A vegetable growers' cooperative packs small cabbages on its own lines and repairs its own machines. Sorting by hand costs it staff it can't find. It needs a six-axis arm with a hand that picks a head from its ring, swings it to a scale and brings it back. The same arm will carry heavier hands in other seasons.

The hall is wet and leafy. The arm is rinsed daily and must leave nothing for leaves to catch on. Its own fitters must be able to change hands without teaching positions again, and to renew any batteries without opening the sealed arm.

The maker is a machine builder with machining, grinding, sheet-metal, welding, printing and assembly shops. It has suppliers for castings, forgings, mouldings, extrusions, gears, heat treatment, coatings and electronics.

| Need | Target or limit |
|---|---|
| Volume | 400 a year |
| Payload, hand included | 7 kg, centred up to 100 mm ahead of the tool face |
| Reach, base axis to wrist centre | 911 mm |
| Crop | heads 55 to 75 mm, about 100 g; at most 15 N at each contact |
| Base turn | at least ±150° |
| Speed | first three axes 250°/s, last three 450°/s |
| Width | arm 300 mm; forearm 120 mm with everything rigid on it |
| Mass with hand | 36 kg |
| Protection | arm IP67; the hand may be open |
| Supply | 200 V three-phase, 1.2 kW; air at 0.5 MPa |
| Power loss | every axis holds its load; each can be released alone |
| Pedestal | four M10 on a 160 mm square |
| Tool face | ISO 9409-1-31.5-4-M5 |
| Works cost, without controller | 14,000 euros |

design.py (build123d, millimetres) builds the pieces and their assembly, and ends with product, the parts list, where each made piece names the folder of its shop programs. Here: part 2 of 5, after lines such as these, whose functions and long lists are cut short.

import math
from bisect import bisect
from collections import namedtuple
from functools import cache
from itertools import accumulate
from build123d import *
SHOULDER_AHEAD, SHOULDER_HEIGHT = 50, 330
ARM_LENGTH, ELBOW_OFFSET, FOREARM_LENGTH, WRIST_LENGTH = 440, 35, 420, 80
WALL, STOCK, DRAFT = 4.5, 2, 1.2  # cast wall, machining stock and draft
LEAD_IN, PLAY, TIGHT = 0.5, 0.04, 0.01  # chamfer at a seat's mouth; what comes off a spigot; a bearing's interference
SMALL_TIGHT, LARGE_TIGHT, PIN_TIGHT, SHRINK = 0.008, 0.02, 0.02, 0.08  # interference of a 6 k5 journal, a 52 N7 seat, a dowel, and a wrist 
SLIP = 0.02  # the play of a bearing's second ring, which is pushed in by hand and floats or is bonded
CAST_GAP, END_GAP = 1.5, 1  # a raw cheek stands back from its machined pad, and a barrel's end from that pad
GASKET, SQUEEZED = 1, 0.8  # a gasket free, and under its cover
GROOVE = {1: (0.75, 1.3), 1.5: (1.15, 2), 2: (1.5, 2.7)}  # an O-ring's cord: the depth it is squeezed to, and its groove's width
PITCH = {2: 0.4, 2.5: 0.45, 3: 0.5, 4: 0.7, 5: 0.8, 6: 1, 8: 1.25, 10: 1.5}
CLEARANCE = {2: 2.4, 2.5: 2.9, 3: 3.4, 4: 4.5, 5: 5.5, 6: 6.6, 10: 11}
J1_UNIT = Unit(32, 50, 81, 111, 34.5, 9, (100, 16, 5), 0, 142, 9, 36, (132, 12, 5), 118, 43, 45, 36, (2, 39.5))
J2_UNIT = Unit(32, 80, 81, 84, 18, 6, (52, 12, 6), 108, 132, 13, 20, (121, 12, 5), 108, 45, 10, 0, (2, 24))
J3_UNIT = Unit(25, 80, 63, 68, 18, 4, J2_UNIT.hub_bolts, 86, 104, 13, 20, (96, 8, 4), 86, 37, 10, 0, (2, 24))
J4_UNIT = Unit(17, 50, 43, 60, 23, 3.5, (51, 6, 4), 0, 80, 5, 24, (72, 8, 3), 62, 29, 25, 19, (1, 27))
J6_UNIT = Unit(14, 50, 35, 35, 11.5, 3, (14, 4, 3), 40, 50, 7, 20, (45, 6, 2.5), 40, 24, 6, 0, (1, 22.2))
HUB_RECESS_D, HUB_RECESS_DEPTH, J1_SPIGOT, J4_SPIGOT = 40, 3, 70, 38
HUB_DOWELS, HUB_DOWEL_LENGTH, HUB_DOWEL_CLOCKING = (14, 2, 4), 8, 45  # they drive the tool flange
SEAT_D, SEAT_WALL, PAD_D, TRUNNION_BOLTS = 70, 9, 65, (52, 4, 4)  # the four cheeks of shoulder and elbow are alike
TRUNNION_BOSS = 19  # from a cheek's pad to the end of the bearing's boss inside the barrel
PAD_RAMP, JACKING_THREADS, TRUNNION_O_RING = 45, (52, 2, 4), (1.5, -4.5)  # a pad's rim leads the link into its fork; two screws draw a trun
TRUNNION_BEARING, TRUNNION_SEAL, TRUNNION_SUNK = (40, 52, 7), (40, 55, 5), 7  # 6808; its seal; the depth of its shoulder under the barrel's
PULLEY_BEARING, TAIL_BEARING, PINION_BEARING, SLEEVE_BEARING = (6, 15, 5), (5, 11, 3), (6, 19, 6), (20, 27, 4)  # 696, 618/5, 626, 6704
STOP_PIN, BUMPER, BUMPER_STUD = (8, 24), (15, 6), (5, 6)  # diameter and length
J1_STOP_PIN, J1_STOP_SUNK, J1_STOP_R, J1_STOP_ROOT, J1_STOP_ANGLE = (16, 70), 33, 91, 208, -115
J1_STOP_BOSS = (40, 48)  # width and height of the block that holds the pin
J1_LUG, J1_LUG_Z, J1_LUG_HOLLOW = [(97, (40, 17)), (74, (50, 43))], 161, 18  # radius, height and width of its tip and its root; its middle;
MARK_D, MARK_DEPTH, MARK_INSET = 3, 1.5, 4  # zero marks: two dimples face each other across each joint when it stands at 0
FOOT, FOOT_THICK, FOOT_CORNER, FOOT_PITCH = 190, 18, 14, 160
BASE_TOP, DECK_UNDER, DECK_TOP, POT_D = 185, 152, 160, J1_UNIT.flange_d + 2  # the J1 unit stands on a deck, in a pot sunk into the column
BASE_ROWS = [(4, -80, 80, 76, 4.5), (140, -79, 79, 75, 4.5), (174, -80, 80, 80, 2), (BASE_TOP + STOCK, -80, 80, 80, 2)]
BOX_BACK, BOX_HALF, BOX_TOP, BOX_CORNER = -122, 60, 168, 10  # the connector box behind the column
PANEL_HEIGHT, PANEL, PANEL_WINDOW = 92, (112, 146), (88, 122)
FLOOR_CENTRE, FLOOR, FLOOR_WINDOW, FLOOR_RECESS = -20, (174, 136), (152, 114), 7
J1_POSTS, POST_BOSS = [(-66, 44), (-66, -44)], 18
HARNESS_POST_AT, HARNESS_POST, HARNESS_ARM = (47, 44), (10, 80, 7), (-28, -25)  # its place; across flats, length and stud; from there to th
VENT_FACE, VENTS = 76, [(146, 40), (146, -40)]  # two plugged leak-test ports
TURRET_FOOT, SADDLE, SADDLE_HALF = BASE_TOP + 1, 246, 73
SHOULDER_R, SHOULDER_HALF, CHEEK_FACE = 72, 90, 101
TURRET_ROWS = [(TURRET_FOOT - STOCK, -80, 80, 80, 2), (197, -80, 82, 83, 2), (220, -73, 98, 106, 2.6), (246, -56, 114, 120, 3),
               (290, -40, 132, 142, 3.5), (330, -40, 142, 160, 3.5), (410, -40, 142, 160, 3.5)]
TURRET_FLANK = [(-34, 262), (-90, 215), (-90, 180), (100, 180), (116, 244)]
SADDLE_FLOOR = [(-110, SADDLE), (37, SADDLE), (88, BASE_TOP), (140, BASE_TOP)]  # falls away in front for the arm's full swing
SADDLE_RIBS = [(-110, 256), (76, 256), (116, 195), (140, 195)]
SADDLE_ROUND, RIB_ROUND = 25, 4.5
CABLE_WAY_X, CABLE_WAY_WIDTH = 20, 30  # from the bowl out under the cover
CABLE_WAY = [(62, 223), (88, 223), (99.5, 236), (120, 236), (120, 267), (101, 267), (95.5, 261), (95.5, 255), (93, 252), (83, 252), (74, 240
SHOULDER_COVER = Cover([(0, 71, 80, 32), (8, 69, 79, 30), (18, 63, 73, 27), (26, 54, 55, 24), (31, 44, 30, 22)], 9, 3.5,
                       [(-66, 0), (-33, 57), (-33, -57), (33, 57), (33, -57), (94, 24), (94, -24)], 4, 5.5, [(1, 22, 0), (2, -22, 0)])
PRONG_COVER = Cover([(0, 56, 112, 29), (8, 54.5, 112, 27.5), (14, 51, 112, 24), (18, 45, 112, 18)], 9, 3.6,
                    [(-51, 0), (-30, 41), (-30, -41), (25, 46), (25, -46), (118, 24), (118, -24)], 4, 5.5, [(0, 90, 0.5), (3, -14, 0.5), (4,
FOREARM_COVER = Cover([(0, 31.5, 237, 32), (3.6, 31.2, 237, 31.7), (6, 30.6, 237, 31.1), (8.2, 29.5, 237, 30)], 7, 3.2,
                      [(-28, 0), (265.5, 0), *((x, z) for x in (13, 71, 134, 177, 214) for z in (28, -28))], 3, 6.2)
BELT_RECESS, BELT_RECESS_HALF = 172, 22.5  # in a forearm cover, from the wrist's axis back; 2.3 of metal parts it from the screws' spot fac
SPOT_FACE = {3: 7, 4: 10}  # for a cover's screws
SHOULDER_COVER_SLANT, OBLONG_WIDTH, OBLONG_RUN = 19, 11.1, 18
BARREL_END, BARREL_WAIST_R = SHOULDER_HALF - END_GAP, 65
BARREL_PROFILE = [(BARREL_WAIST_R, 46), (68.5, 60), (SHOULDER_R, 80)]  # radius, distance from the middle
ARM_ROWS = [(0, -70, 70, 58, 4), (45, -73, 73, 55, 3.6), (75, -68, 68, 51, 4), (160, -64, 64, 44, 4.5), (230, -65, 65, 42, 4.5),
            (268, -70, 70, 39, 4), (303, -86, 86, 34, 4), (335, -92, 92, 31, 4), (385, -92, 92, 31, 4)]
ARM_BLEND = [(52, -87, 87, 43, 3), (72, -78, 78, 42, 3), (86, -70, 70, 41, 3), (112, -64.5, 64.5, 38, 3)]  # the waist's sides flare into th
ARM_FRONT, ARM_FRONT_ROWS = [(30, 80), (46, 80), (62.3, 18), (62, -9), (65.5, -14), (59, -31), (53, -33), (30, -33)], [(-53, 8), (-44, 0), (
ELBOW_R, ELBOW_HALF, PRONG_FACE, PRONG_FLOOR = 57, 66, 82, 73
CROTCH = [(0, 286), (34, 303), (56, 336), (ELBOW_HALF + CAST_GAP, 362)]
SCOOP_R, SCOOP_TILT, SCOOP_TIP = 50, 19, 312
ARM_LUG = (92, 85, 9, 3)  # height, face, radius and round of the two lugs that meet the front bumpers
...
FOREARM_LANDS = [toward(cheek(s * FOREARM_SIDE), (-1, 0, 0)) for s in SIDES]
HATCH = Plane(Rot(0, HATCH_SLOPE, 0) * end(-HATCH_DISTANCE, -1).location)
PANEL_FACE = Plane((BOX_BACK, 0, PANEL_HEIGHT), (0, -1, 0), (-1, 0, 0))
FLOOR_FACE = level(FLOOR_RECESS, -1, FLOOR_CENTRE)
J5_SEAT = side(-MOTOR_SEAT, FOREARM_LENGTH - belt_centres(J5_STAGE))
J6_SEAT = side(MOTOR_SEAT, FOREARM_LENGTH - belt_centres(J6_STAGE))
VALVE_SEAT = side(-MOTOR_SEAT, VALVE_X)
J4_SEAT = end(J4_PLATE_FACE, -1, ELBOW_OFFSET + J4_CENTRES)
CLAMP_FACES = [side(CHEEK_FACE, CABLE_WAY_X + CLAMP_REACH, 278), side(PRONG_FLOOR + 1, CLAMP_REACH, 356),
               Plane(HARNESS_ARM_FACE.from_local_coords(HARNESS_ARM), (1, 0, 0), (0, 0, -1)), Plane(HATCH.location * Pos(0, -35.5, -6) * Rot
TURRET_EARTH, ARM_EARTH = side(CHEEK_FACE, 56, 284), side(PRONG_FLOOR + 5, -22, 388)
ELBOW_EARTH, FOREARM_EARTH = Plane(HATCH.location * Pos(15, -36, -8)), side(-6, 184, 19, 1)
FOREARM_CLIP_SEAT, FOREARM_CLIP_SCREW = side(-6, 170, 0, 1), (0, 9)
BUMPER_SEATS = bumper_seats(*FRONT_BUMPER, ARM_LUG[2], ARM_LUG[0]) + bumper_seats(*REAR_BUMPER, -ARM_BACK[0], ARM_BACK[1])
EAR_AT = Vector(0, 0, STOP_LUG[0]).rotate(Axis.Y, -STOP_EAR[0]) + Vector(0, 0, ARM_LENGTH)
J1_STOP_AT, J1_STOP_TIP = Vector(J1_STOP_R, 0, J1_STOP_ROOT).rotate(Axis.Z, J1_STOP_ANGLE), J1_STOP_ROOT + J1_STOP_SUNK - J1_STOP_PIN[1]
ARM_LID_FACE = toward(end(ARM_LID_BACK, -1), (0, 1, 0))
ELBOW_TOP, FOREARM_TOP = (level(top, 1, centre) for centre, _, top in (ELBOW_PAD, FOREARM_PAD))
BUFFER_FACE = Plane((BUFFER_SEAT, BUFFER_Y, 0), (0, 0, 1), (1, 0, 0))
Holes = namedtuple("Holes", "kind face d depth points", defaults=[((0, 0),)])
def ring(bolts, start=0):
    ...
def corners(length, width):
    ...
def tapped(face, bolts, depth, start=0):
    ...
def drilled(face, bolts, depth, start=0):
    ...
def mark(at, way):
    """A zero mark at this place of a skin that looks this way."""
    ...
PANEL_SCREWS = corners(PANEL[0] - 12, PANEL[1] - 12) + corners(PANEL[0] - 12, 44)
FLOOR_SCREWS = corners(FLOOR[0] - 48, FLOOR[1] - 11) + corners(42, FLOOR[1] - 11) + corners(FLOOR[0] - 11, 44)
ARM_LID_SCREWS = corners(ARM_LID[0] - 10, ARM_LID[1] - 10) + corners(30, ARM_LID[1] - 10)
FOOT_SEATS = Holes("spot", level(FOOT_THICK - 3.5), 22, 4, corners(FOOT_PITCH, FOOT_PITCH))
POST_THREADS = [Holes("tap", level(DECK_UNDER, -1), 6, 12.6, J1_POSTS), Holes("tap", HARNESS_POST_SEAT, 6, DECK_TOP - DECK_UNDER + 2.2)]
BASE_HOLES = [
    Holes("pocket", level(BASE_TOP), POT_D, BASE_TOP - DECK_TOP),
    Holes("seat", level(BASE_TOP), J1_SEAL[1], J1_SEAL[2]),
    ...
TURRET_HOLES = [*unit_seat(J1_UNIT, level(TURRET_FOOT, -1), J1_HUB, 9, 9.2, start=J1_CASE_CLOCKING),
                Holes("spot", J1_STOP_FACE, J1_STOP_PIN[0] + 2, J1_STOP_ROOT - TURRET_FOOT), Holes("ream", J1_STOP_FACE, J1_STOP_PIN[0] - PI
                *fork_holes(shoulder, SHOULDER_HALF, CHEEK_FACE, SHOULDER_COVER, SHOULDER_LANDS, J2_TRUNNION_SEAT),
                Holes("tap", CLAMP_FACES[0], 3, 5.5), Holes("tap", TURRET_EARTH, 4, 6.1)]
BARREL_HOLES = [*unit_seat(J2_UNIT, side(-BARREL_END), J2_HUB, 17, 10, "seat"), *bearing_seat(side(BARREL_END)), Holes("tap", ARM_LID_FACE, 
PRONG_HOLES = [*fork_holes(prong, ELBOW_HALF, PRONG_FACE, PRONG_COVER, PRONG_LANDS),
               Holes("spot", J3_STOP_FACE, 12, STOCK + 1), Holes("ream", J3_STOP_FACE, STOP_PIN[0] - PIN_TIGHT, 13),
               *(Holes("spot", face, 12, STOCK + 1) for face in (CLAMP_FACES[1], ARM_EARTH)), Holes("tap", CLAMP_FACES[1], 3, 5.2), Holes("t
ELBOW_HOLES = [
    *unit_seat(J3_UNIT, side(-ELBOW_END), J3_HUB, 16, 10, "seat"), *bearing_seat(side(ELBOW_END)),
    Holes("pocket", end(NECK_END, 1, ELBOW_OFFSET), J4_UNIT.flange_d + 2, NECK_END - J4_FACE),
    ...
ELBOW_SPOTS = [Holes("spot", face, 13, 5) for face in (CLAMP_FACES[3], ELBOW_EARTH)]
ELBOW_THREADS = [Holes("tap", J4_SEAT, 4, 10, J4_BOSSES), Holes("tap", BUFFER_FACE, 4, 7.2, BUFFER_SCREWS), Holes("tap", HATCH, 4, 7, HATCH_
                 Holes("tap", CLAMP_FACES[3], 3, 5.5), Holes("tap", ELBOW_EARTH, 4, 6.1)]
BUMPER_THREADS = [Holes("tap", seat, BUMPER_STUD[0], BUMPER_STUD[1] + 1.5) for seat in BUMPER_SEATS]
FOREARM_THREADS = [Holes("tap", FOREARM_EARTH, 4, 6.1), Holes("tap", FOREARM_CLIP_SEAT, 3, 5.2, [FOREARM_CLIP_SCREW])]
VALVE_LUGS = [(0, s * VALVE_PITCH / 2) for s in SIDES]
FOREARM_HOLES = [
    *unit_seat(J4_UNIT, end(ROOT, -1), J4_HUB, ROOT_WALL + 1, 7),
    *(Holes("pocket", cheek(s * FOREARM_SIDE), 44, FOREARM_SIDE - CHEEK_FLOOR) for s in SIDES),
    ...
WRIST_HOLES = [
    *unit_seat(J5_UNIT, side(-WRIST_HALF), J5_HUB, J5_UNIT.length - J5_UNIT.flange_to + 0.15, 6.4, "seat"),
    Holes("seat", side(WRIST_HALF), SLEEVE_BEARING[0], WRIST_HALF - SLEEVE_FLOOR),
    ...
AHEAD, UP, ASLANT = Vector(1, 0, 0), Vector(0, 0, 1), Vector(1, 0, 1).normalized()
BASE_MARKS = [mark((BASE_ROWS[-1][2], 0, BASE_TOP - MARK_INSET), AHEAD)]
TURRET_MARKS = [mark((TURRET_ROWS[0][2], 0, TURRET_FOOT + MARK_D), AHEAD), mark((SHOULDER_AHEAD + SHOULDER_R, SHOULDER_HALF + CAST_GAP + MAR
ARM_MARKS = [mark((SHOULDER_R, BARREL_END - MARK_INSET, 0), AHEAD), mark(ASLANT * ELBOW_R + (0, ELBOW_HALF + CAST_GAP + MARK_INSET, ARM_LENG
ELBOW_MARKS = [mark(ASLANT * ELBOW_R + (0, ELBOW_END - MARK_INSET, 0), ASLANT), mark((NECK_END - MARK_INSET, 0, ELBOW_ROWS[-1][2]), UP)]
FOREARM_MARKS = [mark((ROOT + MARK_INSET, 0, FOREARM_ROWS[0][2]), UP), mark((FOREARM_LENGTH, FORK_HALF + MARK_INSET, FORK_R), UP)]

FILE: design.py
WRIST_MARKS = [mark((0, WRIST_HALF - MARK_INSET, WRIST_R), UP), mark((PINION_FRONT - 2, 0, NOSE_R + 0.3), UP)]


def cover_holes(cover):
    top = cover.rows[-1][0]
    return [Holes("spot", level(cover.seat), SPOT_FACE[cover.thread], top, cover.screws), Holes("drill", level(cover.seat), CLEARANCE[cover.thread], cover.seat + 0.5, cover.screws)]


HATCH_HOLES = [Holes("spot", level(HATCH_SEAT), SPOT_FACE[4], 20, HATCH_SCREWS), Holes("drill", level(HATCH_SEAT), CLEARANCE[4], HATCH_SEAT + 0.5, HATCH_SCREWS)]
COVER_TOP = level(FOREARM_COVER.rows[-1][0])
SERVICE_HOLES = [*cover_holes(FOREARM_COVER), Holes("tap", COVER_TOP, 3, 9.4, HOOD_SCREWS + CLIPS), Holes("tap", COVER_TOP, 6, 10.4, [*AIR_PORTS, SIGNAL_PORT])]


def pin_face(angle, hand=1):
    return Plane(Rot(0, 0, angle) * side(22 * hand, FINGER_PIVOT_R, FINGER_PIVOT_Z).location)


HUB_CAP_HOLES = [drilled(level(4), J2_UNIT.hub_bolts, 4.5)]
TRUNNION_HOLES = [drilled(level(4), TRUNNION_BOLTS, 4.5, 45), tapped(level(4), JACKING_THREADS, 5.5)]
SLEEVE_HOLES = [Holes("drill", radial(SLEEVE_BEARING[0] / 2 + 0.2, MITRE_SET_SCREW), CLEARANCE[3], 4)]  # the mitre gear's set screw goes in through it
J1_TUBE_HOLES, J4_TUBE_HOLES = ([drilled(level(3), bolts, 3.5)] for bolts in (J1_TUBE_BOLTS, J4_TUBE_BOLTS))
J1_PULLEY_HOLES = [Holes("tap", radial(J1_PULLEY.outer[1][0] / 2, J1_SET_SCREW), 4, 12.5)]
J4_PULLEY_HOLES = [Holes("tap", radial(J4_PULLEY.outer[1][0] / 2, J4_SET_SCREW), 3, 6.5)]
J5_PULLEY_HOLES = [Holes("tap", level(J5_PULLEY.start, -1), 2.5, 6)]
FLANGE_DOWEL = (0, FLANGE_BOLTS[0] / 2)
FLANGE_HOLES = [tapped(level(0), FLANGE_BOLTS, 7.3, 45), Holes("ream", level(0), DOWEL_D, 6, [FLANGE_DOWEL]), drilled(level(-6), J6_UNIT.hub_bolts, 5.5),
                Holes("ream", level(-6), HUB_DOWELS[2] - TIGHT, 6, ring(HUB_DOWELS, HUB_DOWEL_CLOCKING))]
FLANGE_MARKS = [mark((0, FLANGE_D / 2 + 1, -9), (0, 1, 0))]
STEM_FACES = [(side(s * ADAPTER_BLOCK[1] / 2), [(x, -s * z) for x, z in STEM_SCREWS]) for s in SIDES]
FLANGE_PLATE_HOLES = [
    Holes("seat", level(0, -1), FLANGE_RECESS, 4), Holes("ream", Plane(FLANGE_DOWEL, (1, 0, 0), (0, 0, -1)), DOWEL_D - PIN_TIGHT, 5.5),
    drilled(level(0, -1), FLANGE_BOLTS, FLANGE_SCREW_SEAT + 1, 45), Holes("spot", level(FLANGE_SCREW_SEAT), 9, FLANGE_PLATE - FLANGE_SCREW_SEAT, ring(FLANGE_BOLTS, 45)),
    Holes("ream", level(FLANGE_PLATE), DOWEL_D - PIN_TIGHT, 5.5, HAND_DOWELS), Holes("tap", level(FLANGE_PLATE), 4, 7.1, HAND_SCREWS)]
HAND_ADAPTER_HOLES = [
    Holes("ream", level(FLANGE_PLATE, -1), DOWEL_D + SLIP, 6, HAND_DOWELS), Holes("drill", level(FLANGE_PLATE, -1), CLEARANCE[4], ADAPTER_PLATE[2] - FLANGE_PLATE + 0.5, HAND_SCREWS),
    Holes("tap", level(ADAPTER_BLOCK[2]), 10, 15),
    *(Holes("tap", face, 4, 8, points[:2]) for face, points in STEM_FACES)]
FINGER_HUB_HOLES = [*(Holes("tap", face, 4, 8, points[2:]) for face, points in STEM_FACES), *(Holes("ream", pin_face(a), PIN_D - PIN_TIGHT, 35) for a in FINGER_ANGLES),
                    *(Holes("drill", pin_face(a, -1), 2.5, 10) for a in FINGER_ANGLES)]  # a drift knocks the pins out through these


def moved(points, by):
    return [(x + by[0], y + by[1]) for x, y in points]


SOCKET_SCREWS, BATTERY_SCREWS, BOARD_SCREWS = (moved(corners(*pitch), at) for pitch, at in ((SOCKET_PITCH, SOCKET_AT), (BATTERY_PITCH, BATTERY_AT), (BOARD_PITCH, BOARD_AT)))
PANEL_HOLES = [Holes("ream", level(THICK_PLATE), LID_NUT.outer[1][0] - PIN_TIGHT, THICK_PLATE + 0.5, BATTERY_SCREWS),
               *(Holes("tap", level(THICK_PLATE), d, THICK_PLATE + 2 * PITCH[d] + 0.2, points)
                 for d, points in ((3, moved(HOLDER_SCREWS, BATTERY_AT) + BOARD_SCREWS), (4, [*SOCKET_SCREWS, EARTH_AT]), (10, [AIR_INLET_AT, AIR_OUTLET_AT])))]
LID_NUT_HOLES = [Holes("tap", level(LID_NUT.outer[1][1]), 3, 5.2)]
HARNESS_ARM_HOLES = [Holes("tap", level(THICK_PLATE), 3, THICK_PLATE + 1.2, [HARNESS_ARM])]


# ---------------------------------------------------------------- sketches and bodies that the pieces share


def polygon(points, plane=Plane.XY):
    return plane * Face(Wire.make_polygon(points))


def rod(plane, d, start, end):
    """A round bar on the plane's normal."""
    return Solid.make_cylinder(d / 2, end - start, plane.offset(start))


def boss(plane, d, height, slope=3):
    """A drafted boss that is d across at the plane, and grows wider behind it."""
    return Solid.make_cone(d / 2 + height * math.tan(math.radians(slope)), d / 2, height, plane.offset(-height))


def teardrop(head, length, tail, plane=Plane.XY):
    """Two circles joined by their tangents: the head at the origin, the tail along x."""
    lean = math.acos((head - tail) / length)
    c, s = math.cos(lean), math.sin(lean)
    return plane * Face(Wire([
        Edge.make_three_point_arc((head * c, head * s), (-head, 0), (head * c, -head * s)),
        Edge.make_line((head * c, -head * s), (length + tail * c, -tail * s)),
        Edge.make_three_point_arc((length + tail * c, -tail * s), (length + tail, 0), (length + tail * c, tail * s)),
        Edge.make_line((length + tail * c, tail * s), (head * c, head * s))]))


def rounded(size, corner, plane=Plane.XY):
    face = Face.make_rect(*size)
    return plane * face.fillet_2d(corner, face.vertices())


def drafted(face, half, plane):
    """An outline in XY, drawn half to each side of the parting plane with draft."""
    upper = Solid.extrude_taper(face if face.normal_at().Z > 0 else -face, (0, 0, half), DRAFT)
    return plane * upper.fuse(upper.mirror(Plane.XY))


def section(x, low, high, half, fullness, slope, count=16):
    """A loft's outline at x. Both halves lean in from the parting plane by slope."""
    middle, radius = (low + high) / 2, (high - low) / 2
    turns = [k * math.pi / 400 for k in range(401)]
    rise = [abs(math.sin(t)) ** (2 / fullness) if 0 < k < 400 else 0 for k, t in enumerate(turns)]
    edges = []
    for top in (half, -half):
        fine = [Vector(x, middle + (radius - slope * half * r) * math.copysign(abs(math.cos(t)) ** (2 / fullness), math.cos(t)), top * r)
                for t, r in zip(turns, rise)]
        run = [0, *accumulate((b - a).length for a, b in zip(fine, fine[1:]))]
        spots = [(bisect(run, s := run[-1] * k / count) - 1, s) for k in range(1, count)]
        points = [fine[0], *(fine[i] + (fine[i + 1] - fine[i]) * ((s - run[i]) / (run[i + 1] - run[i])) for i, s in spots), fine[-1]]
        ways = [Vector(0, -slope * half, way * top).normalized() * (run[-1] / count) for way in (1, -1)]
        edges.append(Edge.make_spline(points, ways, parameters=list(range(count + 1)), scale=False))
    return Wire(edges)


def even(rows, count=24):
    """Rows at steps that grow finer toward both ends, on curves that pass through the given ones and never overshoot them."""
    steps = [math.hypot(b[0] - a[0], max(abs(v - u) for u, v in zip(a[1:4], b[1:4]))) for a, b in zip(rows, rows[1:])]
    rates = [[(v - u) / h for u, v in zip(a, b)] for a, b, h in zip(rows, rows[1:], steps)]
    slopes = [rates[0], *([2 * p * q / (p + q) if p * q > 0 else 0 for p, q in zip(a, b)] for a, b in zip(rates, rates[1:])), rates[-1]]
    out = []
    for i in range(count):
        turn = math.tau * i / (count - 1)
        s, k = sum(steps) * (turn - math.sin(turn) / 2) / math.tau, 0
        while k < len(steps) - 1 and s > steps[k]:
            s, k = s - steps[k], k + 1
        t, h = s / steps[k], steps[k]
        out.append([(1 + 2 * t) * (1 - t) ** 2 * a + t * (1 - t) ** 2 * h * p + t * t * (3 - 2 * t) * b + t * t * (t - 1) * h * q
                    for a, b, p, q in zip(rows[k], rows[k + 1], slopes[k], slopes[k + 1])])
    return out


def body(rows, plane, wall=0):
    """A smooth solid through the rows, along the plane's x and parted in that plane; with a wall, the room inside it."""
    def stretch(rows, k, i):
        a, b = rows[max(k - 1, 0)], rows[min(k + 1, len(rows) - 1)]
        return math.hypot(1, (b[i] - a[i]) / (b[0] - a[0]))

    rows = [(r[0], *(r[i] + way * wall * min(stretch(rows, k, i), 2.5) for i, way in ((1, 1), (2, -1), (3, -1))), r[4]) for k, r in enumerate(rows)]
    rows = even(rows)
    slopes = [math.tan(math.radians(DRAFT)) * min(max(stretch(rows, k, 1), stretch(rows, k, 2)), 4) for k in range(len(rows))]
    return Solid.make_loft([plane * section(*r, s) for r, s in zip(rows, slopes)])


def pad(face, size, height):
    """A raised pad with sloping sides."""
    return Solid.make_loft([rounded([v + 2 * d for v in size], 5 + d, face.offset(-h)).outer_wire() for d, h in ((0, 0), (height / 5, height))], True)


def sink(table):
    """Cuts a table of holes into the part that is being built."""
    for kind, face, d, depth, points in table:
        r = d / 2
        if kind == "tap":
            core = r - PITCH[d] / 2
            wall = [(r, 0), (r, -depth), (core, -depth), (core, -depth - 2 * PITCH[d])]
        elif kind == "ream":
            wall = [(r, 0), (r, -depth), (r - 0.1, -depth), (r - 0.1, -depth - 1)]
        elif kind == "seat":
            wall = [(r + LEAD_IN, 0), (r, -LEAD_IN), (r, -depth)]
        else:
            wall = [(r, 0), (r, depth if kind in ("spot", "back") else -depth)]
        cutter = Solid.revolve(polygon([(0, 0), *wall, (0, wall[-1][1] - 0.3 * d * (kind == "mark"))], Plane.XZ), 360, Axis.Z)
        add([face.location * Pos(point) * cutter for point in points], mode=Mode.SUBTRACT, clean=False)


def stepped(start, steps, inside=False):
    """The (radius, z) line of a turned outside or bore, with a lead-in chamfer on each open edge."""
    way, line = -1 if inside else 1, []
    for k, (d, to) in enumerate(steps):
        begin = steps[k - 1][1] if k else start
        for z, other, inward in ((begin, k - 1, 1), (to, k + 1, -1)):
            drop = way * (d - steps[other][0]) / 2 if 0 <= other < len(steps) else 1
            c = 0.3 if drop >= 0.9 and to - begin > 0.8 else 0
            line += [(d / 2 - way * c, z), (d / 2, z + inward * c)][::inward] if c else [(d / 2, z)]
    return line


def half_section(piece):
    last = piece.outer[-1][1]
    bore = stepped(piece.start, piece.inner, True) if piece.inner else [(0, piece.start), (0, last)]
    return polygon(stepped(piece.start, piece.outer) + bore[::-1], Plane.XZ)


def band(bore, d, start, stop):
    """The half section of a plain ring."""
    return polygon([(bore / 2, start), (d / 2, start), (d / 2, stop), (bore / 2, stop)], Plane.XZ)


def gland(bore, cord, z):
    """The half section of an O-ring's groove on a spigot that goes into this bore."""
    depth, width = GROOVE[cord]
    return band(bore - 2 * depth, bore, z - width / 2, z + width / 2)


def flat(distance, start, stop, width=60):
    """What a flat takes off a shaft, on its +x side."""
    return Solid.make_box(width / 2, width, stop - start, Plane((distance, -width / 2, start)))


def belt_groove(tip, belt, plane=Plane.XY):
    """One round-bottomed groove of a pulley, on +x."""
    _, _, depth, width, _ = belt
    return teardrop(width / 2, width, 0.6 * width, Plane(plane.location * Pos(tip / 2 - depth + width / 2, 0)))


def folded(points, thick, plane):
    """The section of a sheet along its middle line, bent with an inner radius of one thickness."""
    points = [Vector(p) for p in points]
    ways = [(b - a).normalized() for a, b in zip(points, points[1:])]
    skins, radii = ([], []), []
    for p, a, b in zip(points, [ways[0], *ways], [*ways, ways[-1]]):
        left = Vector(-a.Y - b.Y, a.X + b.X) * (thick / 2 / (1 + a.dot(b)))
        for skin, s in zip(skins, SIDES):
            skin.append(p + left * s)
            if turn := a.cross(b).Z:
                radii.append((skin[-1], thick if turn * s > 0 else 2 * thick))
    face = polygon(skins[0] + skins[1][::-1])
    for corner, radius in radii:
        face = face.fillet_2d(radius, [face.vertices().sort_by_distance(corner)[0]])
    return plane * face

# ---------------------------------------------------------------- the links' outsides, as cast; the pattern's small inside fillets are left off


@cache
def base_outside():
    with BuildPart() as part:
        add(body(BASE_ROWS, UPRIGHT))
        with BuildPart() as foot:
            add(drafted(polygon([(BOX_BACK + 6, -STOCK - 2), (FOOT / 2 + 1, -STOCK - 2), (FOOT / 2 + 1, FOOT_THICK), (BOX_BACK + 6, FOOT_THICK)]),
                        FOOT / 2, Plane.XZ))
            fillet(foot.edges().filter_by(Axis.Z).filter_by(lambda e: abs(e.center().Y) > 1), FOOT_CORNER)
        with BuildPart() as box:
            add(drafted(polygon([(BOX_BACK - STOCK - 1, 6), (0, 6), (0, BOX_TOP), (BOX_BACK - STOCK - 1, BOX_TOP)]), BOX_HALF, Plane.XZ))
            fillet(box.edges().filter_by(Axis.X).filter_by(lambda e: abs(e.center().Y) > 1).group_by(Axis.Z)[-1], BOX_CORNER)
        loft([rounded(size, 3, radial(radius, J1_LUG_Z, J1_STOP_ANGLE + 180)) for radius, size in J1_LUG], ruled=True)
    return part.part


@cache
def saddle():
    """The room between the turret's cheeks, in which the upper arm swings."""
    top = SHOULDER_HEIGHT + SHOULDER_R + 20
    with BuildPart() as part:
        for floor, half in ((SADDLE_FLOOR, SADDLE_HALF), (SADDLE_RIBS, SHOULDER_HALF + CAST_GAP)):
            profile = polygon([*floor, (floor[-1][0], top), (floor[0][0], top)])
            extrude(Plane.XZ * profile.fillet_2d(SADDLE_ROUND, profile.vertices().sort_by(Axis.X)[2:-2]), half, both=True)
        rib_edges = part.edges().filter_by(lambda e: abs(abs(e.center().Y) - SADDLE_HALF) < 0.01)
        fillet(rib_edges.filter_by(Axis.Z, reverse=True), RIB_ROUND)
        add([boss(shoulder(s * (SHOULDER_HALF - STOCK), -s), PAD_D, 5, PAD_RAMP) for s in SIDES], mode=Mode.SUBTRACT)
        add([boss(seat, BUMPER[0] + 1, 14, 8) for seat in BUMPER_SEATS], mode=Mode.SUBTRACT)
    return part.part


def stop_boss(inner):
    """The block behind the drive cheek that holds J1's stop pin, from this distance off the middle outward."""
    outline = rounded(J1_STOP_BOSS, 7, Plane((J1_STOP_AT.X, J1_STOP_ROOT - 2 * STOCK + J1_STOP_BOSS[1] / 2, 0)))
    return drafted(outline, CHEEK_FACE - 1, Plane.XZ).split(side(-inner, way=-1), Keep.TOP)


@cache
def turret_outside():
    """The turret with its saddle still filled."""
    with BuildPart() as part:
        half = CHEEK_FACE + STOCK
        radius = SHOULDER_R + half * math.tan(math.radians(DRAFT))
        with BuildSketch(mode=Mode.PRIVATE) as flank:
            with BuildLine():
                crown = CenterArc((SHOULDER_AHEAD, SHOULDER_HEIGHT), radius, -5, 177)
                Polyline(crown @ 1, *TURRET_FLANK, crown @ 0)
            make_face()
        add(drafted(flank.face(), half, Plane.XZ))
        add(body(TURRET_ROWS, UPRIGHT).fuse(stop_boss(0)), mode=Mode.INTERSECT)
    return part.part


def crotch(grown=0):
    """The gap between the upper arm's prongs with its two scoops, grown by a wall's thickness for the room."""
    def gap(x):
        flare = grown + abs(x) * math.tan(math.radians(DRAFT))
        ways = [(0, -1), (0.7, -0.7), (0.9, -0.45), (1, 0)]
        half = [(x, y + flare * dy, z + flare * dz) for (y, z), (dy, dz) in zip(CROTCH, ways)]
        points = [(x, -y, z) for x, y, z in half[:0:-1]] + half
        top = ARM_LENGTH + 2 * ELBOW_R
        return Wire([Edge.make_spline(points), *Wire.make_polygon([points[-1], (x, points[-1][1], top), (x, points[0][1], top), points[0]], False).edges()])

    tilt = math.radians(SCOOP_TILT)
    scoops = [Plane((s * SCOOP_R / math.cos(tilt), 0, SCOOP_TIP), (0, 1, 0), (-s * math.sin(tilt), 0, math.cos(tilt))) for s in SIDES]
    front = Solid.make_loft([gap(0), gap(SHOULDER_R)], True)
    return [front.fuse(front.mirror(Plane.YZ)), *(rod(axis, 2 * (SCOOP_R + grown), -140, 90) for axis in scoops)]


@cache
def arm_outside():
    _, head, length, tail = PRONG_COVER.rows[0]
    with BuildPart() as part:
        add(body(ARM_ROWS, ARM_PARTING))
        Box(4 * SHOULDER_R, 2 * (PRONG_FACE + STOCK), 3 * ARM_LENGTH, mode=Mode.INTERSECT)
        for land in PRONG_LANDS:
            extrude(teardrop(head + 1, length, tail + 1, land.offset(STOCK)), -PRONG_FACE / 2)
        _, middle, ear, ear_length = STOP_EAR
        add(pad(Plane((EAR_AT.X - STOP_PIN[0], middle, EAR_AT.Z), (0, 0, 1), (-1, 0, 0)), ear, ear_length))
        for cut in crotch():
            add(cut, mode=Mode.SUBTRACT)
        with BuildSketch(mode=Mode.PRIVATE) as barrel:
            with BuildLine():
                flares = [Spline([(r, s * y) for r, y in BARREL_PROFILE], tangents=[(0, s), (0, s)]) for s in SIDES]
                Line(flares[0] @ 0, flares[1] @ 0)
                far = BARREL_END + STOCK
                Polyline(flares[0] @ 1, (SHOULDER_R, far), (0, far), (0, -far), (SHOULDER_R, -far), flares[1] @ 1)
            make_face()
        revolve(barrel.face().rotate(Axis.Y, 90), Axis.Y)
        add([boss(prong(s * (ELBOW_HALF - STOCK), -s), PAD_D, 5, PAD_RAMP) for s in SIDES])
        add(body(ARM_BLEND, ARM_PARTING))
        loft([Pos(-drop, y, 0) * polygon(ARM_FRONT, Plane.XZ) for y, drop in ARM_FRONT_ROWS], ruled=True)
        for s in SIDES:
            with BuildPart() as peg:
                add(boss(side(s * ARM_LUG[1], 0, ARM_LUG[0]), 2 * ARM_LUG[2], 20, 5))
                fillet(peg.edges().filter_by(GeomType.CIRCLE).sort_by(SortBy.RADIUS)[0], ARM_LUG[3])
        below, inner, radius = STOP_LUG
        add(boss(side(inner, 0, ARM_LENGTH - below, -1), 2 * radius, 14))
        add(pad(ARM_LID_FACE.offset(STOCK), ARM_LID, 15))
    return part.part


@cache
def elbow_skin():
    return body(ELBOW_ROWS, Plane.XZ)


@cache
def elbow_outside():
    with BuildPart() as part:
        add(elbow_skin())
        split(bisect_by=HATCH.offset(STOCK), keep=Keep.BOTTOM)
        add(drafted(Face(Wire.make_circle(ELBOW_R + 1.4)).rotate(Axis.Z, -90), ELBOW_END + STOCK, Plane.XZ))
        add(pad(ELBOW_TOP.offset(STOCK), ELBOW_PAD[1], 14))
        add(pad(BUFFER_FACE.offset(STOCK), BUFFER_PAD, 13))
    return part.part


@cache
def forearm_outside():
    _, head, length, tail = FOREARM_COVER.rows[0]
    with BuildPart() as part:
        add(body(FOREARM_ROWS, Plane.XZ))
        add(drafted(Pos(FOREARM_LENGTH, 0) * Face(Wire.make_circle(FORK_R + 0.7)), FOREARM_SIDE + 2 * STOCK, Plane.XZ))
        for land in FOREARM_LANDS:
            loft([teardrop(2 * head + d, length, tail + d, land.offset(STOCK + h)) for d, h in ((-1, 0), (0, 20))], mode=Mode.SUBTRACT)
        width = FOREARM_PAD[1]
        add(pad(FOREARM_TOP.offset(STOCK), (width, width), 6))
    return part.part


@cache
def wrist_outside():
    with BuildPart() as part:
        add(boss(end(NOSE_END + STOCK), 2 * NOSE_R, NOSE_END, 1))
        add(drafted(Face(Wire.make_circle(WRIST_R + 0.5)).rotate(Axis.Z, 180), WRIST_R, Plane.XZ))
        for s in SIDES:
            split(bisect_by=side(s * (WRIST_HALF + STOCK)), keep=Keep.BOTTOM)
    return part.part


def cover_shell(cover, wall=0):
    """A cover's outside, or with a wall the room under it."""
    rows, top = cover.rows, cover.rows[-1][0]
    inset = wall and wall + 1
    rows = [(-2 * STOCK, rows[0][1] + 0.3, rows[0][2], rows[0][3] + 0.3), *rows]
    shell = Solid.make_loft([teardrop(head - inset, length, tail - inset, level(h - wall * max(h, 0) / top)).outer_wire() for h, head, length, tail in rows])
    return shell.split(Plane.XY, Keep.TOP)


# ---------------------------------------------------------------- the cored rooms

PRINT = 30  # a core runs on this far past the casting


@cache
def base_room():
    roof, box_roof, rim = DECK_UNDER - STOCK, BOX_TOP - WALL - 1.5, 11
    with BuildPart() as part:
        add(body(BASE_ROWS, UPRIGHT, WALL))
        split(bisect_by=level(roof), keep=Keep.BOTTOM)
        split(bisect_by=level(FOOT_THICK), keep=Keep.TOP)
        extrude(rounded((box_roof - FOOT_THICK, 2 * (BOX_HALF - WALL)), 4, end(BOX_BACK + rim, 1, (box_roof + FOOT_THICK) / 2)), -BOX_BACK - rim)
        add(rod(Plane.XY, 2 * BASE_ROWS[-1][2], roof, BASE_TOP), mode=Mode.SUBTRACT)
        extrude([rounded((POST_BOSS, 2 * POST_BOSS), 8.5, Plane((x, y + math.copysign(POST_BOSS / 2, y), roof))) for x, y in J1_POSTS], PRINT, mode=Mode.SUBTRACT)
        extrude(rounded(FLOOR_WINDOW, 12, level(-PRINT, 1, FLOOR_CENTRE)), PRINT + FOOT_THICK + 5)
        extrude(rounded(PANEL_WINDOW, 10, PANEL_FACE.offset(PRINT)), -PRINT - rim - 5)
        add(rod(Plane.XY, J1_SPIGOT - 2 * STOCK, roof - 5, BASE_TOP))
        add(rod(Plane.XY, POT_D - 2 * STOCK, DECK_TOP + STOCK, BASE_TOP + PRINT))
        add([boss(end(VENT_FACE - 9, -1, z).shift_origin((VENT_FACE - 9, y, z)), 14, 9) for z, y in VENTS], mode=Mode.SUBTRACT)
    return part.part


@cache
def turret_room():
    seat = DECK_TOP + J1_UNIT.flange_to
    with BuildPart() as part:
        add(body(TURRET_ROWS, UPRIGHT, WALL + 1))
        floor, roof = seat + 13, SADDLE - WALL
        extrude(polygon([(-80, floor), (-80, 216), (-50, roof), (26, roof), (45, 225), (55, floor)], Plane.XZ), SHOULDER_HALF - 2, both=True, mode=Mode.INTERSECT)
        add(stop_boss(-J1_STOP_AT.Y - J1_STOP_PIN[0]), mode=Mode.SUBTRACT)
        add(rod(Plane.XY, J1_UNIT.pilot_d - 2 * STOCK, TURRET_FOOT, floor + 2))
        add(rod(Plane.XY, J1_UNIT.flange_d + 1 - 2 * STOCK, TURRET_FOOT - PRINT, seat - STOCK))
        extrude(polygon(CABLE_WAY, Plane.YZ.offset(CABLE_WAY_X)), CABLE_WAY_WIDTH / 2, both=True)
    return part.part


def barrel_room(unit, half, ring_end, inner):
    """The section of a barrel's room, from the reducer's end to the bearing's; inner is its wall, as (radius, y)."""
    flange, pilot = (unit.flange_d + 1) / 2 - STOCK, unit.pilot_d / 2 - STOCK
    seat, bore, boss_r = unit.flange_to - half - STOCK, TRUNNION_BEARING[1] / 2 - 2 - STOCK, TRUNNION_SEAL[1] / 2 + WALL
    return polygon([(0, -half - PRINT), (flange, -half - PRINT), (flange, seat), (pilot, seat), (pilot, ring_end), (inner[0][0], ring_end), *inner,
                    (boss_r + 2, inner[-1][1]), (boss_r, half - TRUNNION_BOSS), (bore, half - TRUNNION_BOSS), (bore, half + PRINT), (0, half + PRINT)])


@cache
def arm_room():
    _, head, length, tail = PRONG_COVER.rows[0]
    ring_end, rim = J2_UNIT.flange_to + 16 - SHOULDER_HALF, PRONG_COVER.rim
    with BuildPart() as part:
        add(body(ARM_ROWS, ARM_PARTING, WALL))
        Box(4 * SHOULDER_R, 2 * (PRONG_FLOOR - 3.5), 2 * CROTCH[-1][1] - 40, mode=Mode.INTERSECT)
        for cut in crotch(WALL):
            add(cut, mode=Mode.SUBTRACT)
        add(rod(side(ring_end), 2 * SHOULDER_R, 0, SHOULDER_HALF), mode=Mode.SUBTRACT)
        inner = [(r - WALL, y) for r, y in BARREL_PROFILE] + [(SHOULDER_R - WALL - 2, BARREL_END - WALL)]
        revolve(barrel_room(J2_UNIT, SHOULDER_HALF, ring_end, inner).rotate(Axis.Y, 90), Axis.Y)
        for s, land in zip(SIDES, PRONG_LANDS):
            with BuildPart():
                extrude(teardrop(head - rim, length, tail - rim, land.offset(PRINT)), PRONG_FLOOR - PRONG_FACE - PRINT)
                add(boss(prong(s * (ELBOW_HALF + SEAT_WALL + STOCK)), SEAT_D - 2, 8), mode=Mode.SUBTRACT)
                add(rod(side(s * PRONG_FLOOR, 0, ARM_LENGTH - length - 2), 2 * (tail - rim) - 6, -7, 5))
        add([boss(face.offset(STOCK), 10, 8) for face in (CLAMP_FACES[1], ARM_EARTH)], mode=Mode.SUBTRACT)
        extrude(rounded(ARM_WINDOW, 8, ARM_LID_FACE.offset(PRINT)), -PRINT - 15)
    return part.part


@cache
def elbow_hollow():
    """The room under the elbow's skin, with the bosses that the rear cover's screws pass."""
    with BuildPart() as part:
        add(body(ELBOW_ROWS, Plane.XZ, WALL - 0.5))
        split(bisect_by=end(ELBOW_ROWS[0][0] + WALL), keep=Keep.TOP)
        split(bisect_by=end(NECK_WALL - STOCK), keep=Keep.BOTTOM)
        add([boss(Plane(HATCH.location * Pos(x, y, -11) * Rot(180, 0, 0)), 12, 40) for x, y in HATCH_SCREWS], mode=Mode.SUBTRACT)
    return part.part


@cache
def elbow_room():
    ring_end = J3_UNIT.flange_to + 15 - ELBOW_HALF
    neck = end(0, 1, ELBOW_OFFSET)
    with BuildPart() as part:
        add(elbow_hollow())
        add(rod(side(ring_end), 2 * ELBOW_R, 0, ELBOW_HALF), mode=Mode.SUBTRACT)
        add(rod(side(ELBOW_HALF - 22), 2 * (ELBOW_R - WALL - 4), 0, ELBOW_HALF), mode=Mode.SUBTRACT)
        revolve(barrel_room(J3_UNIT, ELBOW_HALF, ring_end, [(ELBOW_R - WALL, ELBOW_END - WALL)]).rotate(Axis.Y, 90), Axis.Y)
        add(rod(neck, J4_SPIGOT - 2 * STOCK, NECK_WALL - 10, NECK_END))
        add(rod(neck, J4_UNIT.flange_d + 2 - 2 * STOCK, J4_FACE + STOCK, NECK_END + PRINT))
        add([boss(Plane(J4_SEAT.location * Pos(x, y, STOCK)), 10.5, NECK_WALL - J4_PLATE_FACE + 2) for x, y in J4_BOSSES], mode=Mode.SUBTRACT)
    return part.part


def fork_slot(stock=0):
    length = 2 * (FOREARM_LENGTH - FORK_BACK) + PRINT
    return rounded((length - 2 * stock, 2 * (FORK_HALF - stock)), FORK_CORNER - stock, level(0, 1, FORK_BACK + length / 2))


def lug(seat, x, y, width=LUG_THICK):
    """The cast face of a lug that reaches from the forearm's top or bottom wall to a screw."""
    tip = abs(y) - LUG / 2 + 0.5
    return rounded((width, LUG_ROOT - tip), width / 2 - 1, Plane(seat.location * Pos(x, math.copysign(LUG_ROOT + tip, y) / 2, STOCK)))


@cache
def forearm_room():
    _, head, length, tail = FOREARM_COVER.rows[0]
    opening = lambda land: teardrop(head - FOREARM_COVER.rim, length, tail - FOREARM_COVER.rim, land)
    with BuildPart() as part:
        add(body(FOREARM_ROWS, Plane.XZ, WALL - 0.5))
        for land in FOREARM_LANDS:
            extrude(teardrop(2 * head, length, tail + 6, land.offset(-8.5)), PRINT, mode=Mode.SUBTRACT)
        extrude(opening(FOREARM_LANDS[0]), -2 * FOREARM_SIDE)
        split(bisect_by=end(J4_FACE + J4_UNIT.flange_to + ROOT_WALL), keep=Keep.TOP)
        split(bisect_by=end(FORK_BACK - WALL), keep=Keep.BOTTOM)
        for land in FOREARM_LANDS:
            extrude(opening(land.offset(PRINT)), BELT_FLOOR - FOREARM_SIDE - PRINT)
        add([boss(cheek(s * (CHEEK_FLOOR + STOCK)), 41, 6) for s in SIDES], mode=Mode.SUBTRACT)
        add(rod(end(ROOT), J4_UNIT.pilot_d - 2 * STOCK, 0, 2 * ROOT_WALL))
        add(rod(end(0), J4_UNIT.flange_d + 1 - 2 * STOCK, ROOT - PRINT, J4_FACE + J4_UNIT.flange_to - STOCK))
        for seat, lugs in ((J5_SEAT, corners(*MOTOR_LUGS)), (J6_SEAT, corners(*MOTOR_LUGS)), (VALVE_SEAT, VALVE_LUGS)):
            extrude([lug(seat, *at) for at in lugs], -STOCK - LUG, mode=Mode.SUBTRACT)
        extrude(lug(FOREARM_CLIP_SEAT.offset(-STOCK - 1), *FOREARM_CLIP_SCREW, LUG), -LUG_THICK, mode=Mode.SUBTRACT)
        add(boss(Plane(FOREARM_CLIP_SEAT.location * Pos(*FOREARM_CLIP_SCREW, STOCK)), LUG - 2, STOCK + 2), mode=Mode.SUBTRACT)
        extrude(rounded((16, 26), 4, Plane(FOREARM_EARTH.location * Pos(-2, -7.5, STOCK))), -STOCK - 11, mode=Mode.SUBTRACT)
    return part.part


# ---------------------------------------------------------------- cast links and covers


def make_base():
    with BuildPart() as part:
        add(base_outside())
        add(base_room(), mode=Mode.SUBTRACT)
        for face in (level(0, -1), level(BASE_TOP), PANEL_FACE):
            split(bisect_by=face, keep=Keep.BOTTOM)
        extrude(rounded([v + 1 for v in FLOOR], 20.5, FLOOR_FACE), FLOOR_RECESS, mode=Mode.SUBTRACT)
        sink([*BASE_HOLES, FOOT_SEATS, *POST_THREADS, *BASE_MARKS])
    return part.part


def make_turret():
    with BuildPart() as part:
        add(turret_outside())
        add(saddle(), mode=Mode.SUBTRACT)
        add(turret_room(), mode=Mode.SUBTRACT)
        for face in (level(TURRET_FOOT, -1), *SHOULDER_LANDS):
            split(bisect_by=face, keep=Keep.BOTTOM)
        sink(TURRET_HOLES + BUMPER_THREADS + TURRET_MARKS)
    return part.part


def make_upper_arm():
    with BuildPart() as part:
        add(arm_outside())
        add(arm_room(), mode=Mode.SUBTRACT)
        for s, land in zip(SIDES, PRONG_LANDS):
            split(bisect_by=side(s * BARREL_END), keep=Keep.BOTTOM)
            add(rod(land, ARM_LENGTH, 0, PRINT), mode=Mode.SUBTRACT)
        extrude(rounded([v + 2 for v in ARM_LID], 5, ARM_LID_FACE), STOCK + 1, mode=Mode.SUBTRACT)
        sink(BARREL_HOLES + PRONG_HOLES + ARM_MARKS)
    return part.part


def make_elbow_housing():
    with BuildPart() as part:
        add(elbow_outside())
        add(elbow_room(), mode=Mode.SUBTRACT)
        for face in (side(ELBOW_END), side(-ELBOW_END), end(NECK_END), HATCH, ELBOW_TOP):
            split(bisect_by=face, keep=Keep.BOTTOM)
        extrude(rounded(BUFFER[:2], BUFFER_CORNER, BUFFER_FACE), STOCK + 1, mode=Mode.SUBTRACT)
        sink(ELBOW_HOLES + ELBOW_SPOTS + ELBOW_THREADS + ELBOW_MARKS)
    return part.part


def make_forearm():
    _, head, length, tail = FOREARM_COVER.rows[0]
    with BuildPart() as part:
        add(forearm_outside())
        add(forearm_room(), mode=Mode.SUBTRACT)
        split(bisect_by=end(ROOT), keep=Keep.TOP)
        add(rod(FOREARM_TOP, 2 * FOREARM_PAD[1], 0, STOCK + 1), mode=Mode.SUBTRACT)
        extrude([teardrop(2 * head, length, tail + 1, land) for land in FOREARM_LANDS], PRINT, mode=Mode.SUBTRACT)
        extrude(fork_slot(), 2 * FORK_R, both=True, mode=Mode.SUBTRACT)
        for seat, size in ((J5_SEAT, MOTOR_POCKET), (J6_SEAT, MOTOR_POCKET), (VALVE_SEAT, VALVE_POCKET)):
            extrude(rounded(size, POCKET_CORNER, seat), PRINT, mode=Mode.SUBTRACT)
        sink(FOREARM_HOLES + FOREARM_THREADS + FOREARM_MARKS)
    return part.part


def make_wrist_housing():
    with BuildPart() as part:
        add(wrist_outside())
        for face in (side(WRIST_HALF), side(-WRIST_HALF), end(NOSE_END)):
            split(bisect_by=face, keep=Keep.BOTTOM)
        sink(WRIST_HOLES + WRIST_MARKS)
    return part.part


def oblong_floors(cover):
    """The floor of each oblong recess; it begins at the origin, and follows the rim along x."""
    return [Plane(Pos(*cover.screws[k], cover.seat) * Rot(0, 0, angle) * Pos(-behind * OBLONG_RUN, 0)) for k, angle, behind in cover.oblongs]


def cover_bodies(cover):
    """A domed cover's outside, and the room in it."""
    with BuildPart() as room:
        add(cover_shell(cover, cover.wall))
        add([boss(Plane((x, y, -2 * STOCK), (1, 0, 0), (0, 0, -1)), 16, 40) for x, y in cover.screws], mode=Mode.SUBTRACT)
        for floor in oblong_floors(cover):
            extrude(teardrop(OBLONG_WIDTH / 2 + 2, OBLONG_RUN, OBLONG_WIDTH / 2 + 2, floor), PRINT, both=True, mode=Mode.SUBTRACT)
    return cover_shell(cover), room.part


def elbow_cover_bodies():
    onto_joint_face = HATCH.offset(SQUEEZED).location.inverse()
    return [(onto_joint_face * solid).split(Plane.XY, Keep.TOP) for solid in (elbow_skin(), elbow_hollow())]


def machined_cover(outside, room, holes=(), floors=()):
    with BuildPart() as part:
        add(outside)
        add(room, mode=Mode.SUBTRACT)
        for floor in floors:
            extrude(teardrop(OBLONG_WIDTH / 2, OBLONG_RUN, OBLONG_WIDTH / 2, floor), PRINT, dir=(0, 0, 1), mode=Mode.SUBTRACT)
        sink(holes)
    return part.part


def make_shoulder_cover():
    return machined_cover(*cover_bodies(SHOULDER_COVER), cover_holes(SHOULDER_COVER), oblong_floors(SHOULDER_COVER))


def make_prong_cover():
    return machined_cover(*cover_bodies(PRONG_COVER), cover_holes(PRONG_COVER), oblong_floors(PRONG_COVER))


def belt_recess(inset=0):
    """The ceiling of the room for belt and pulleys. It is milled, since they run 1 under it."""
    return teardrop(BELT_RECESS_HALF - inset, BELT_RECESS, BELT_RECESS_HALF - inset, COVER_TOP.offset(-FOREARM_COVER.wall))


def belt_cover(holes):
    with BuildPart() as part:
        add(cover_shell(FOREARM_COVER))
        extrude(belt_recess(), PRINT, dir=(0, 0, -1), mode=Mode.SUBTRACT)
        sink(holes)
    return part.part


def make_forearm_cover():
    return belt_cover(cover_holes(FOREARM_COVER))


def make_service_cover():
    return belt_cover(SERVICE_HOLES)


def make_elbow_cover():
    return machined_cover(*elbow_cover_bodies(), HATCH_HOLES)


# ---------------------------------------------------------------- turned and milled pieces


def turned(piece, holes=(), flats=(), groove=None):
    with BuildPart() as part:
        revolve(half_section(piece), Axis.Z)
        if groove:
            revolve(groove, Axis.Z, mode=Mode.SUBTRACT)
        for cut in flats:
            add(flat(*cut), mode=Mode.SUBTRACT)
        sink(holes)
    return part.part


ROTOR_SHAFT_HOLES = [Holes("tap", level(SHAFT_END, -1), 4, 9)]
PINION_SHAFT_HOLES = [Holes("tap", level(PINION_END), 2.5, 6.5)]
PULLEY_FLATS = [(SMALL_FLAT, SHAFT_TIP, MITRE_BACK)]

J5_FLATS = [(SMALL_FLAT, J5_PULLEY.outer[0][1], J5_BEARING)]
PINION_FLATS = [*PULLEY_FLATS, (SMALL_FLAT, PINION_FRONT, PINION_END)]


def make_hub_cap():
    return turned(HUB_CAP, HUB_CAP_HOLES)


def make_trunnion():
    with BuildPart() as part:
        revolve(half_section(TRUNNION), Axis.Z)
        fillet(part.edges().filter_by(GeomType.CIRCLE).sort_by_distance((TRUNNION_BEARING[0] / 2, 0, 0))[0], LEAD_IN)
        revolve(gland(TRUNNION_BEARING[0], *TRUNNION_O_RING), Axis.Z, mode=Mode.SUBTRACT)
        sink(TRUNNION_HOLES)
    return part.part


def make_trunnion_liner():
    return turned(TRUNNION_LINER)


def housing_holes(motor):
    shield = stations(motor)[2]
    return [drilled(face, motor.ties, shield / 2 + 1, 45) for face in (level(shield), level(0, -1))]


def shield_holes(motor):
    back, post = level(stations(motor)[3]), radial(*POWER_SOCKET).origin
    return [drilled(back, motor.ties, 6, 45), tapped(back, BRAKE_BOLTS, 8), Holes("drill", back, 8, 8, [(post.X, post.Y)])]


def rotor_flats(motor):
    brake = stations(motor)[3]
    return [(SHAFT_FLAT, SHAFT_END, SHAFT_SHOULDER), (SHAFT_FLAT, brake, brake + ENCODER_DISC[1])]


def make_motor_housing(motor=J3_MOTOR):
    return turned(housing_steps(motor), housing_holes(motor), groove=gland(motor.pilot, *SPIGOT_O_RING))


def make_end_shield(motor=J3_MOTOR):
    return turned(shield_steps(motor), shield_holes(motor))


def make_rotor_shaft(motor=J3_MOTOR):
    return turned(shaft_steps(motor), ROTOR_SHAFT_HOLES, rotor_flats(motor))


def make_j2_motor_housing():
    return make_motor_housing(J2_MOTOR)


def make_j2_end_shield():
    return make_end_shield(J2_MOTOR)


def make_j2_rotor_shaft():
    return make_rotor_shaft(J2_MOTOR)


WRIST_POST_AT = (-WRIST_POWER_SOCKET[0], 0)
WRIST_MOTOR_HOUSING_HOLES = [tapped(level(0), WRIST_SERVO.bolts, 7.2, 45), tapped(level(WRIST_FLANGE[1], -1), WRIST_SHIELD_BOLTS, 8, 45)]
WRIST_END_SHIELD_HOLES = [drilled(level(WRIST_BRAKE_FACE, -1), WRIST_SHIELD_BOLTS, 4, 45), tapped(level(WRIST_BRAKE_FACE, -1), WRIST_BRAKE_BOLTS, 6),
                          Holes("drill", level(WRIST_BRAKE_FACE, -1), WRIST_POST + 0.5, 5.5, [WRIST_POST_AT])]
WRIST_SHAFT_FLATS = [(WRIST_SERVO.shaft_d / 2 - 0.5, SERVO_PILOT + 1, WRIST_SERVO.shaft), (SMALL_FLAT, WRIST_SHAFT.outer[0][1], WRIST_BRAKE_FACE)]


def wrist_flange_outline(grown=0):
    return rounded([WRIST_SERVO.side + 0.4 + 2 * grown] * 2, 3 + grown)


def square_flanged(piece, holes):
    with BuildPart() as part:
        revolve(half_section(piece), Axis.Z)
        extrude(wrist_flange_outline(), 2 * PRINT, both=True, mode=Mode.INTERSECT)
        sink(holes)
    return part.part


def make_wrist_motor_housing():
    return square_flanged(WRIST_MOTOR_HOUSING, WRIST_MOTOR_HOUSING_HOLES)


def make_wrist_end_shield():
    return square_flanged(WRIST_END_SHIELD, WRIST_END_SHIELD_HOLES)


def make_wrist_rotor_shaft():
    return turned(WRIST_SHAFT, flats=WRIST_SHAFT_FLATS)


def make_motor_post():
    return turned(MOTOR_POST)


def make_j1_guide_tube():
    return turned(J1_TUBE, J1_TUBE_HOLES)


def flare(bore, z, way):
    """The half section of what rounds a bore's mouth in the face at z, which looks up (1) or down (-1)."""
    r, deep = bore / 2, z - way * BELL_ROUND
    arc = Edge.make_tangent_arc((r, deep), (0, way), (r + BELL_ROUND, z))
    return Plane.XZ * Face(Wire([arc, *Wire.make_polygon([arc @ 1, (r - 1, z), (r - 1, deep), arc @ 0], False).edges()]))


def make_j4_guide_tube():
    return turned(J4_TUBE, J4_TUBE_HOLES, groove=flare(*J4_TUBE.inner[0], 1))


def make_bell_mouth():
    return turned(BELL_MOUTH, groove=flare(BELL_MOUTH.inner[0][0], BELL_MOUTH.start, -1))


def make_bearing_sleeve():
    return turned(SLEEVE, SLEEVE_HOLES, groove=gland(SLEEVE_BEARING[0], *SLEEVE_O_RING))


def make_pinion_shaft():
    return turned(PINION_SHAFT, PINION_SHAFT_HOLES, PINION_FLATS)


def make_bearing_retainer():
    return turned(RETAINER)


def make_tool_flange():
    return turned(TOOL_FLANGE, FLANGE_HOLES + FLANGE_MARKS)


def make_centring_ring():
    return turned(CENTRING_RING)


def make_lid_nut():
    return turned(LID_NUT, LID_NUT_HOLES)


def toothed(blank, stage, start, stop):
    groove = belt_groove(tip_d(stage.kind, stage.teeth), stage.kind, level(start))
    with BuildPart() as part:
        add(blank)
        extrude([groove.rotate(Axis.Z, 360 * k / stage.teeth) for k in range(stage.teeth)], stop - start, dir=(0, 0, 1), mode=Mode.SUBTRACT)
    return part.part


def make_j1_pulley():
    return toothed(turned(J1_PULLEY, J1_PULLEY_HOLES), J1_STAGE, J1_PULLEY.start, J1_PULLEY.outer[0][1])


def make_j4_pulley():
    return toothed(turned(J4_PULLEY, J4_PULLEY_HOLES), J4_STAGE, J4_PULLEY.start, J4_PULLEY.outer[0][1])


def make_j5_pulley():
    return toothed(turned(J5_PULLEY, J5_PULLEY_HOLES, J5_FLATS), J5_STAGE, *(to for _, to in J5_PULLEY.outer[-2:]))


def make_wrist_pulley():
    return toothed(turned(WRIST_PULLEY, flats=PULLEY_FLATS), J6_STAGE, *(to for _, to in WRIST_PULLEY.outer[-2:]))


def adapter_plate(grown=0):
    return rounded([v + 2 * grown for v in ADAPTER_PLATE[:2]], 8 + grown, Plane((ADAPTER_SHIFT, 0, 0)))


def adapter_block(grown=0):
    return rounded([v + 2 * grown for v in ADAPTER_BLOCK[:2]], 3 + grown)


def make_flange_plate():
    with BuildPart() as part:
        extrude(adapter_plate(), FLANGE_PLATE)
        sink(FLANGE_PLATE_HOLES)
    return part.part


def make_hand_adapter():
    with BuildPart() as part:
        for outline, top in ((adapter_plate(), ADAPTER_PLATE[2]), (adapter_block(), ADAPTER_BLOCK[2])):
            extrude(level(FLANGE_PLATE) * outline, top - FLANGE_PLATE)
        sink(HAND_ADAPTER_HOLES)
    return part.part


def make_finger_hub():
    (_, neck), (ring_d, bottom) = FINGER_HUB.outer
    with BuildPart() as part:
        revolve(half_section(FINGER_HUB), Axis.Z)
        add([flat(ADAPTER_BLOCK[1] / 2, FINGER_HUB.start, neck).rotate(Axis.Z, 90 * s) for s in SIDES], mode=Mode.SUBTRACT)
        with Locations([Rot(0, 0, a) * Pos(ring_d / 2, 0, bottom) for a in FINGER_ANGLES]):
            Box(ring_d, FINGER_SLOT, 2 * (bottom - neck - 2), mode=Mode.SUBTRACT)
        sink(FINGER_HUB_HOLES)
    return part.part


def make_spool():
    core, width = SPOOL_GROOVE
    return turned(SPOOL, groove=band(core, 30, FINGER_PIVOT_Z - width / 2, FINGER_PIVOT_Z + width / 2))


# ---------------------------------------------------------------- pieces cut from sheet


def plate(outline, thick, *holes, windows=()):
    """A flat piece with windows, and with holes given as (diameter, places)."""
    with BuildPart() as part:
        with BuildSketch():
            add(outline)
            for window in windows:
                add(window, mode=Mode.SUBTRACT)
            for d, points in holes:
                with Locations(*points):
                    Circle(d / 2, mode=Mode.SUBTRACT)
        extrude(amount=thick)
    return part.part


def slots(points, thread, travel=2):
    """Slots along x, by which a motor is shifted to tension its belt."""
    width = CLEARANCE[thread]
    return [teardrop(width / 2, travel, width / 2, Plane((x - travel / 2, y, 0))) for x, y in points]


def cover_gasket(cover):
    _, head, length, tail = cover.rows[0]
    return plate(teardrop(head, length, tail), GASKET, (CLEARANCE[cover.thread], cover.screws), windows=[teardrop(head - cover.rim, length, tail - cover.rim)])


def make_shoulder_gasket():
    return cover_gasket(SHOULDER_COVER)


def make_prong_gasket():
    return cover_gasket(PRONG_COVER)


def make_forearm_gasket():
    return cover_gasket(FOREARM_COVER)


def make_elbow_gasket():
    land = machined_cover(*elbow_cover_bodies()).faces().filter_by(Plane.XY).sort_by(SortBy.AREA)[-1]
    return plate(land, GASKET, (CLEARANCE[4], HATCH_SCREWS))


def make_floor_gasket():
    return plate(rounded(FLOOR, 20), GASKET, (CLEARANCE[4], FLOOR_SCREWS), windows=[rounded(FLOOR_WINDOW, 12)])


def make_panel_gasket():
    return plate(rounded(PANEL, 6), GASKET, (CLEARANCE[4], PANEL_SCREWS), windows=[rounded(PANEL_WINDOW, 10)])


def make_socket_gasket():
    return plate(rounded(SOCKET_FLANGE, 4), GASKET, (CLEARANCE[4], corners(*SOCKET_PITCH)), windows=[rounded(SOCKET_CUTOUT, 3)])


def make_battery_gasket():
    """One lies under the holder; the other lines the lid, and holds the cells down."""
    return plate(rounded(BATTERY_BOX[:2], 4), GASKET, (CLEARANCE[3], corners(*BATTERY_PITCH) + HOLDER_SCREWS), (7, [HOLDER_LEAD]))


def make_arm_gasket():
    return plate(rounded(ARM_LID, 5), GASKET, (CLEARANCE[3], ARM_LID_SCREWS), windows=[rounded(ARM_WINDOW, 8)])


def make_arm_lid():
    return plate(rounded(ARM_LID, 5), PLATE, (CLEARANCE[3], ARM_LID_SCREWS))


def make_floor_plate():
    return plate(rounded(FLOOR, 20), PLATE, (CLEARANCE[4], FLOOR_SCREWS))


def harness_arm_blank():
    reach = Vector(HARNESS_ARM)
    return plate(teardrop(8.2, reach.length, 5, Plane((0, 0, 0), reach, (0, 0, 1))), THICK_PLATE, (CLEARANCE[6], [(0, 0)]))


def make_harness_arm():
    with BuildPart() as part:
        add(harness_arm_blank())
        sink(HARNESS_ARM_HOLES)
    return part.part


def panel_blank():
    return plate(rounded(PANEL, 6), THICK_PLATE, (5, PANEL_SCREWS), (7, [BATTERY_LEAD]), windows=[Pos(SOCKET_AT) * rounded(SOCKET_CUTOUT, 3)])


def make_connector_panel():
    with BuildPart() as part:
        add(panel_blank())
        sink(PANEL_HOLES)
    return part.part


def make_battery_lid():
    return plate(rounded(BATTERY_BOX[:2], 4), THIN_PLATE, (CLEARANCE[3], corners(*BATTERY_PITCH)))
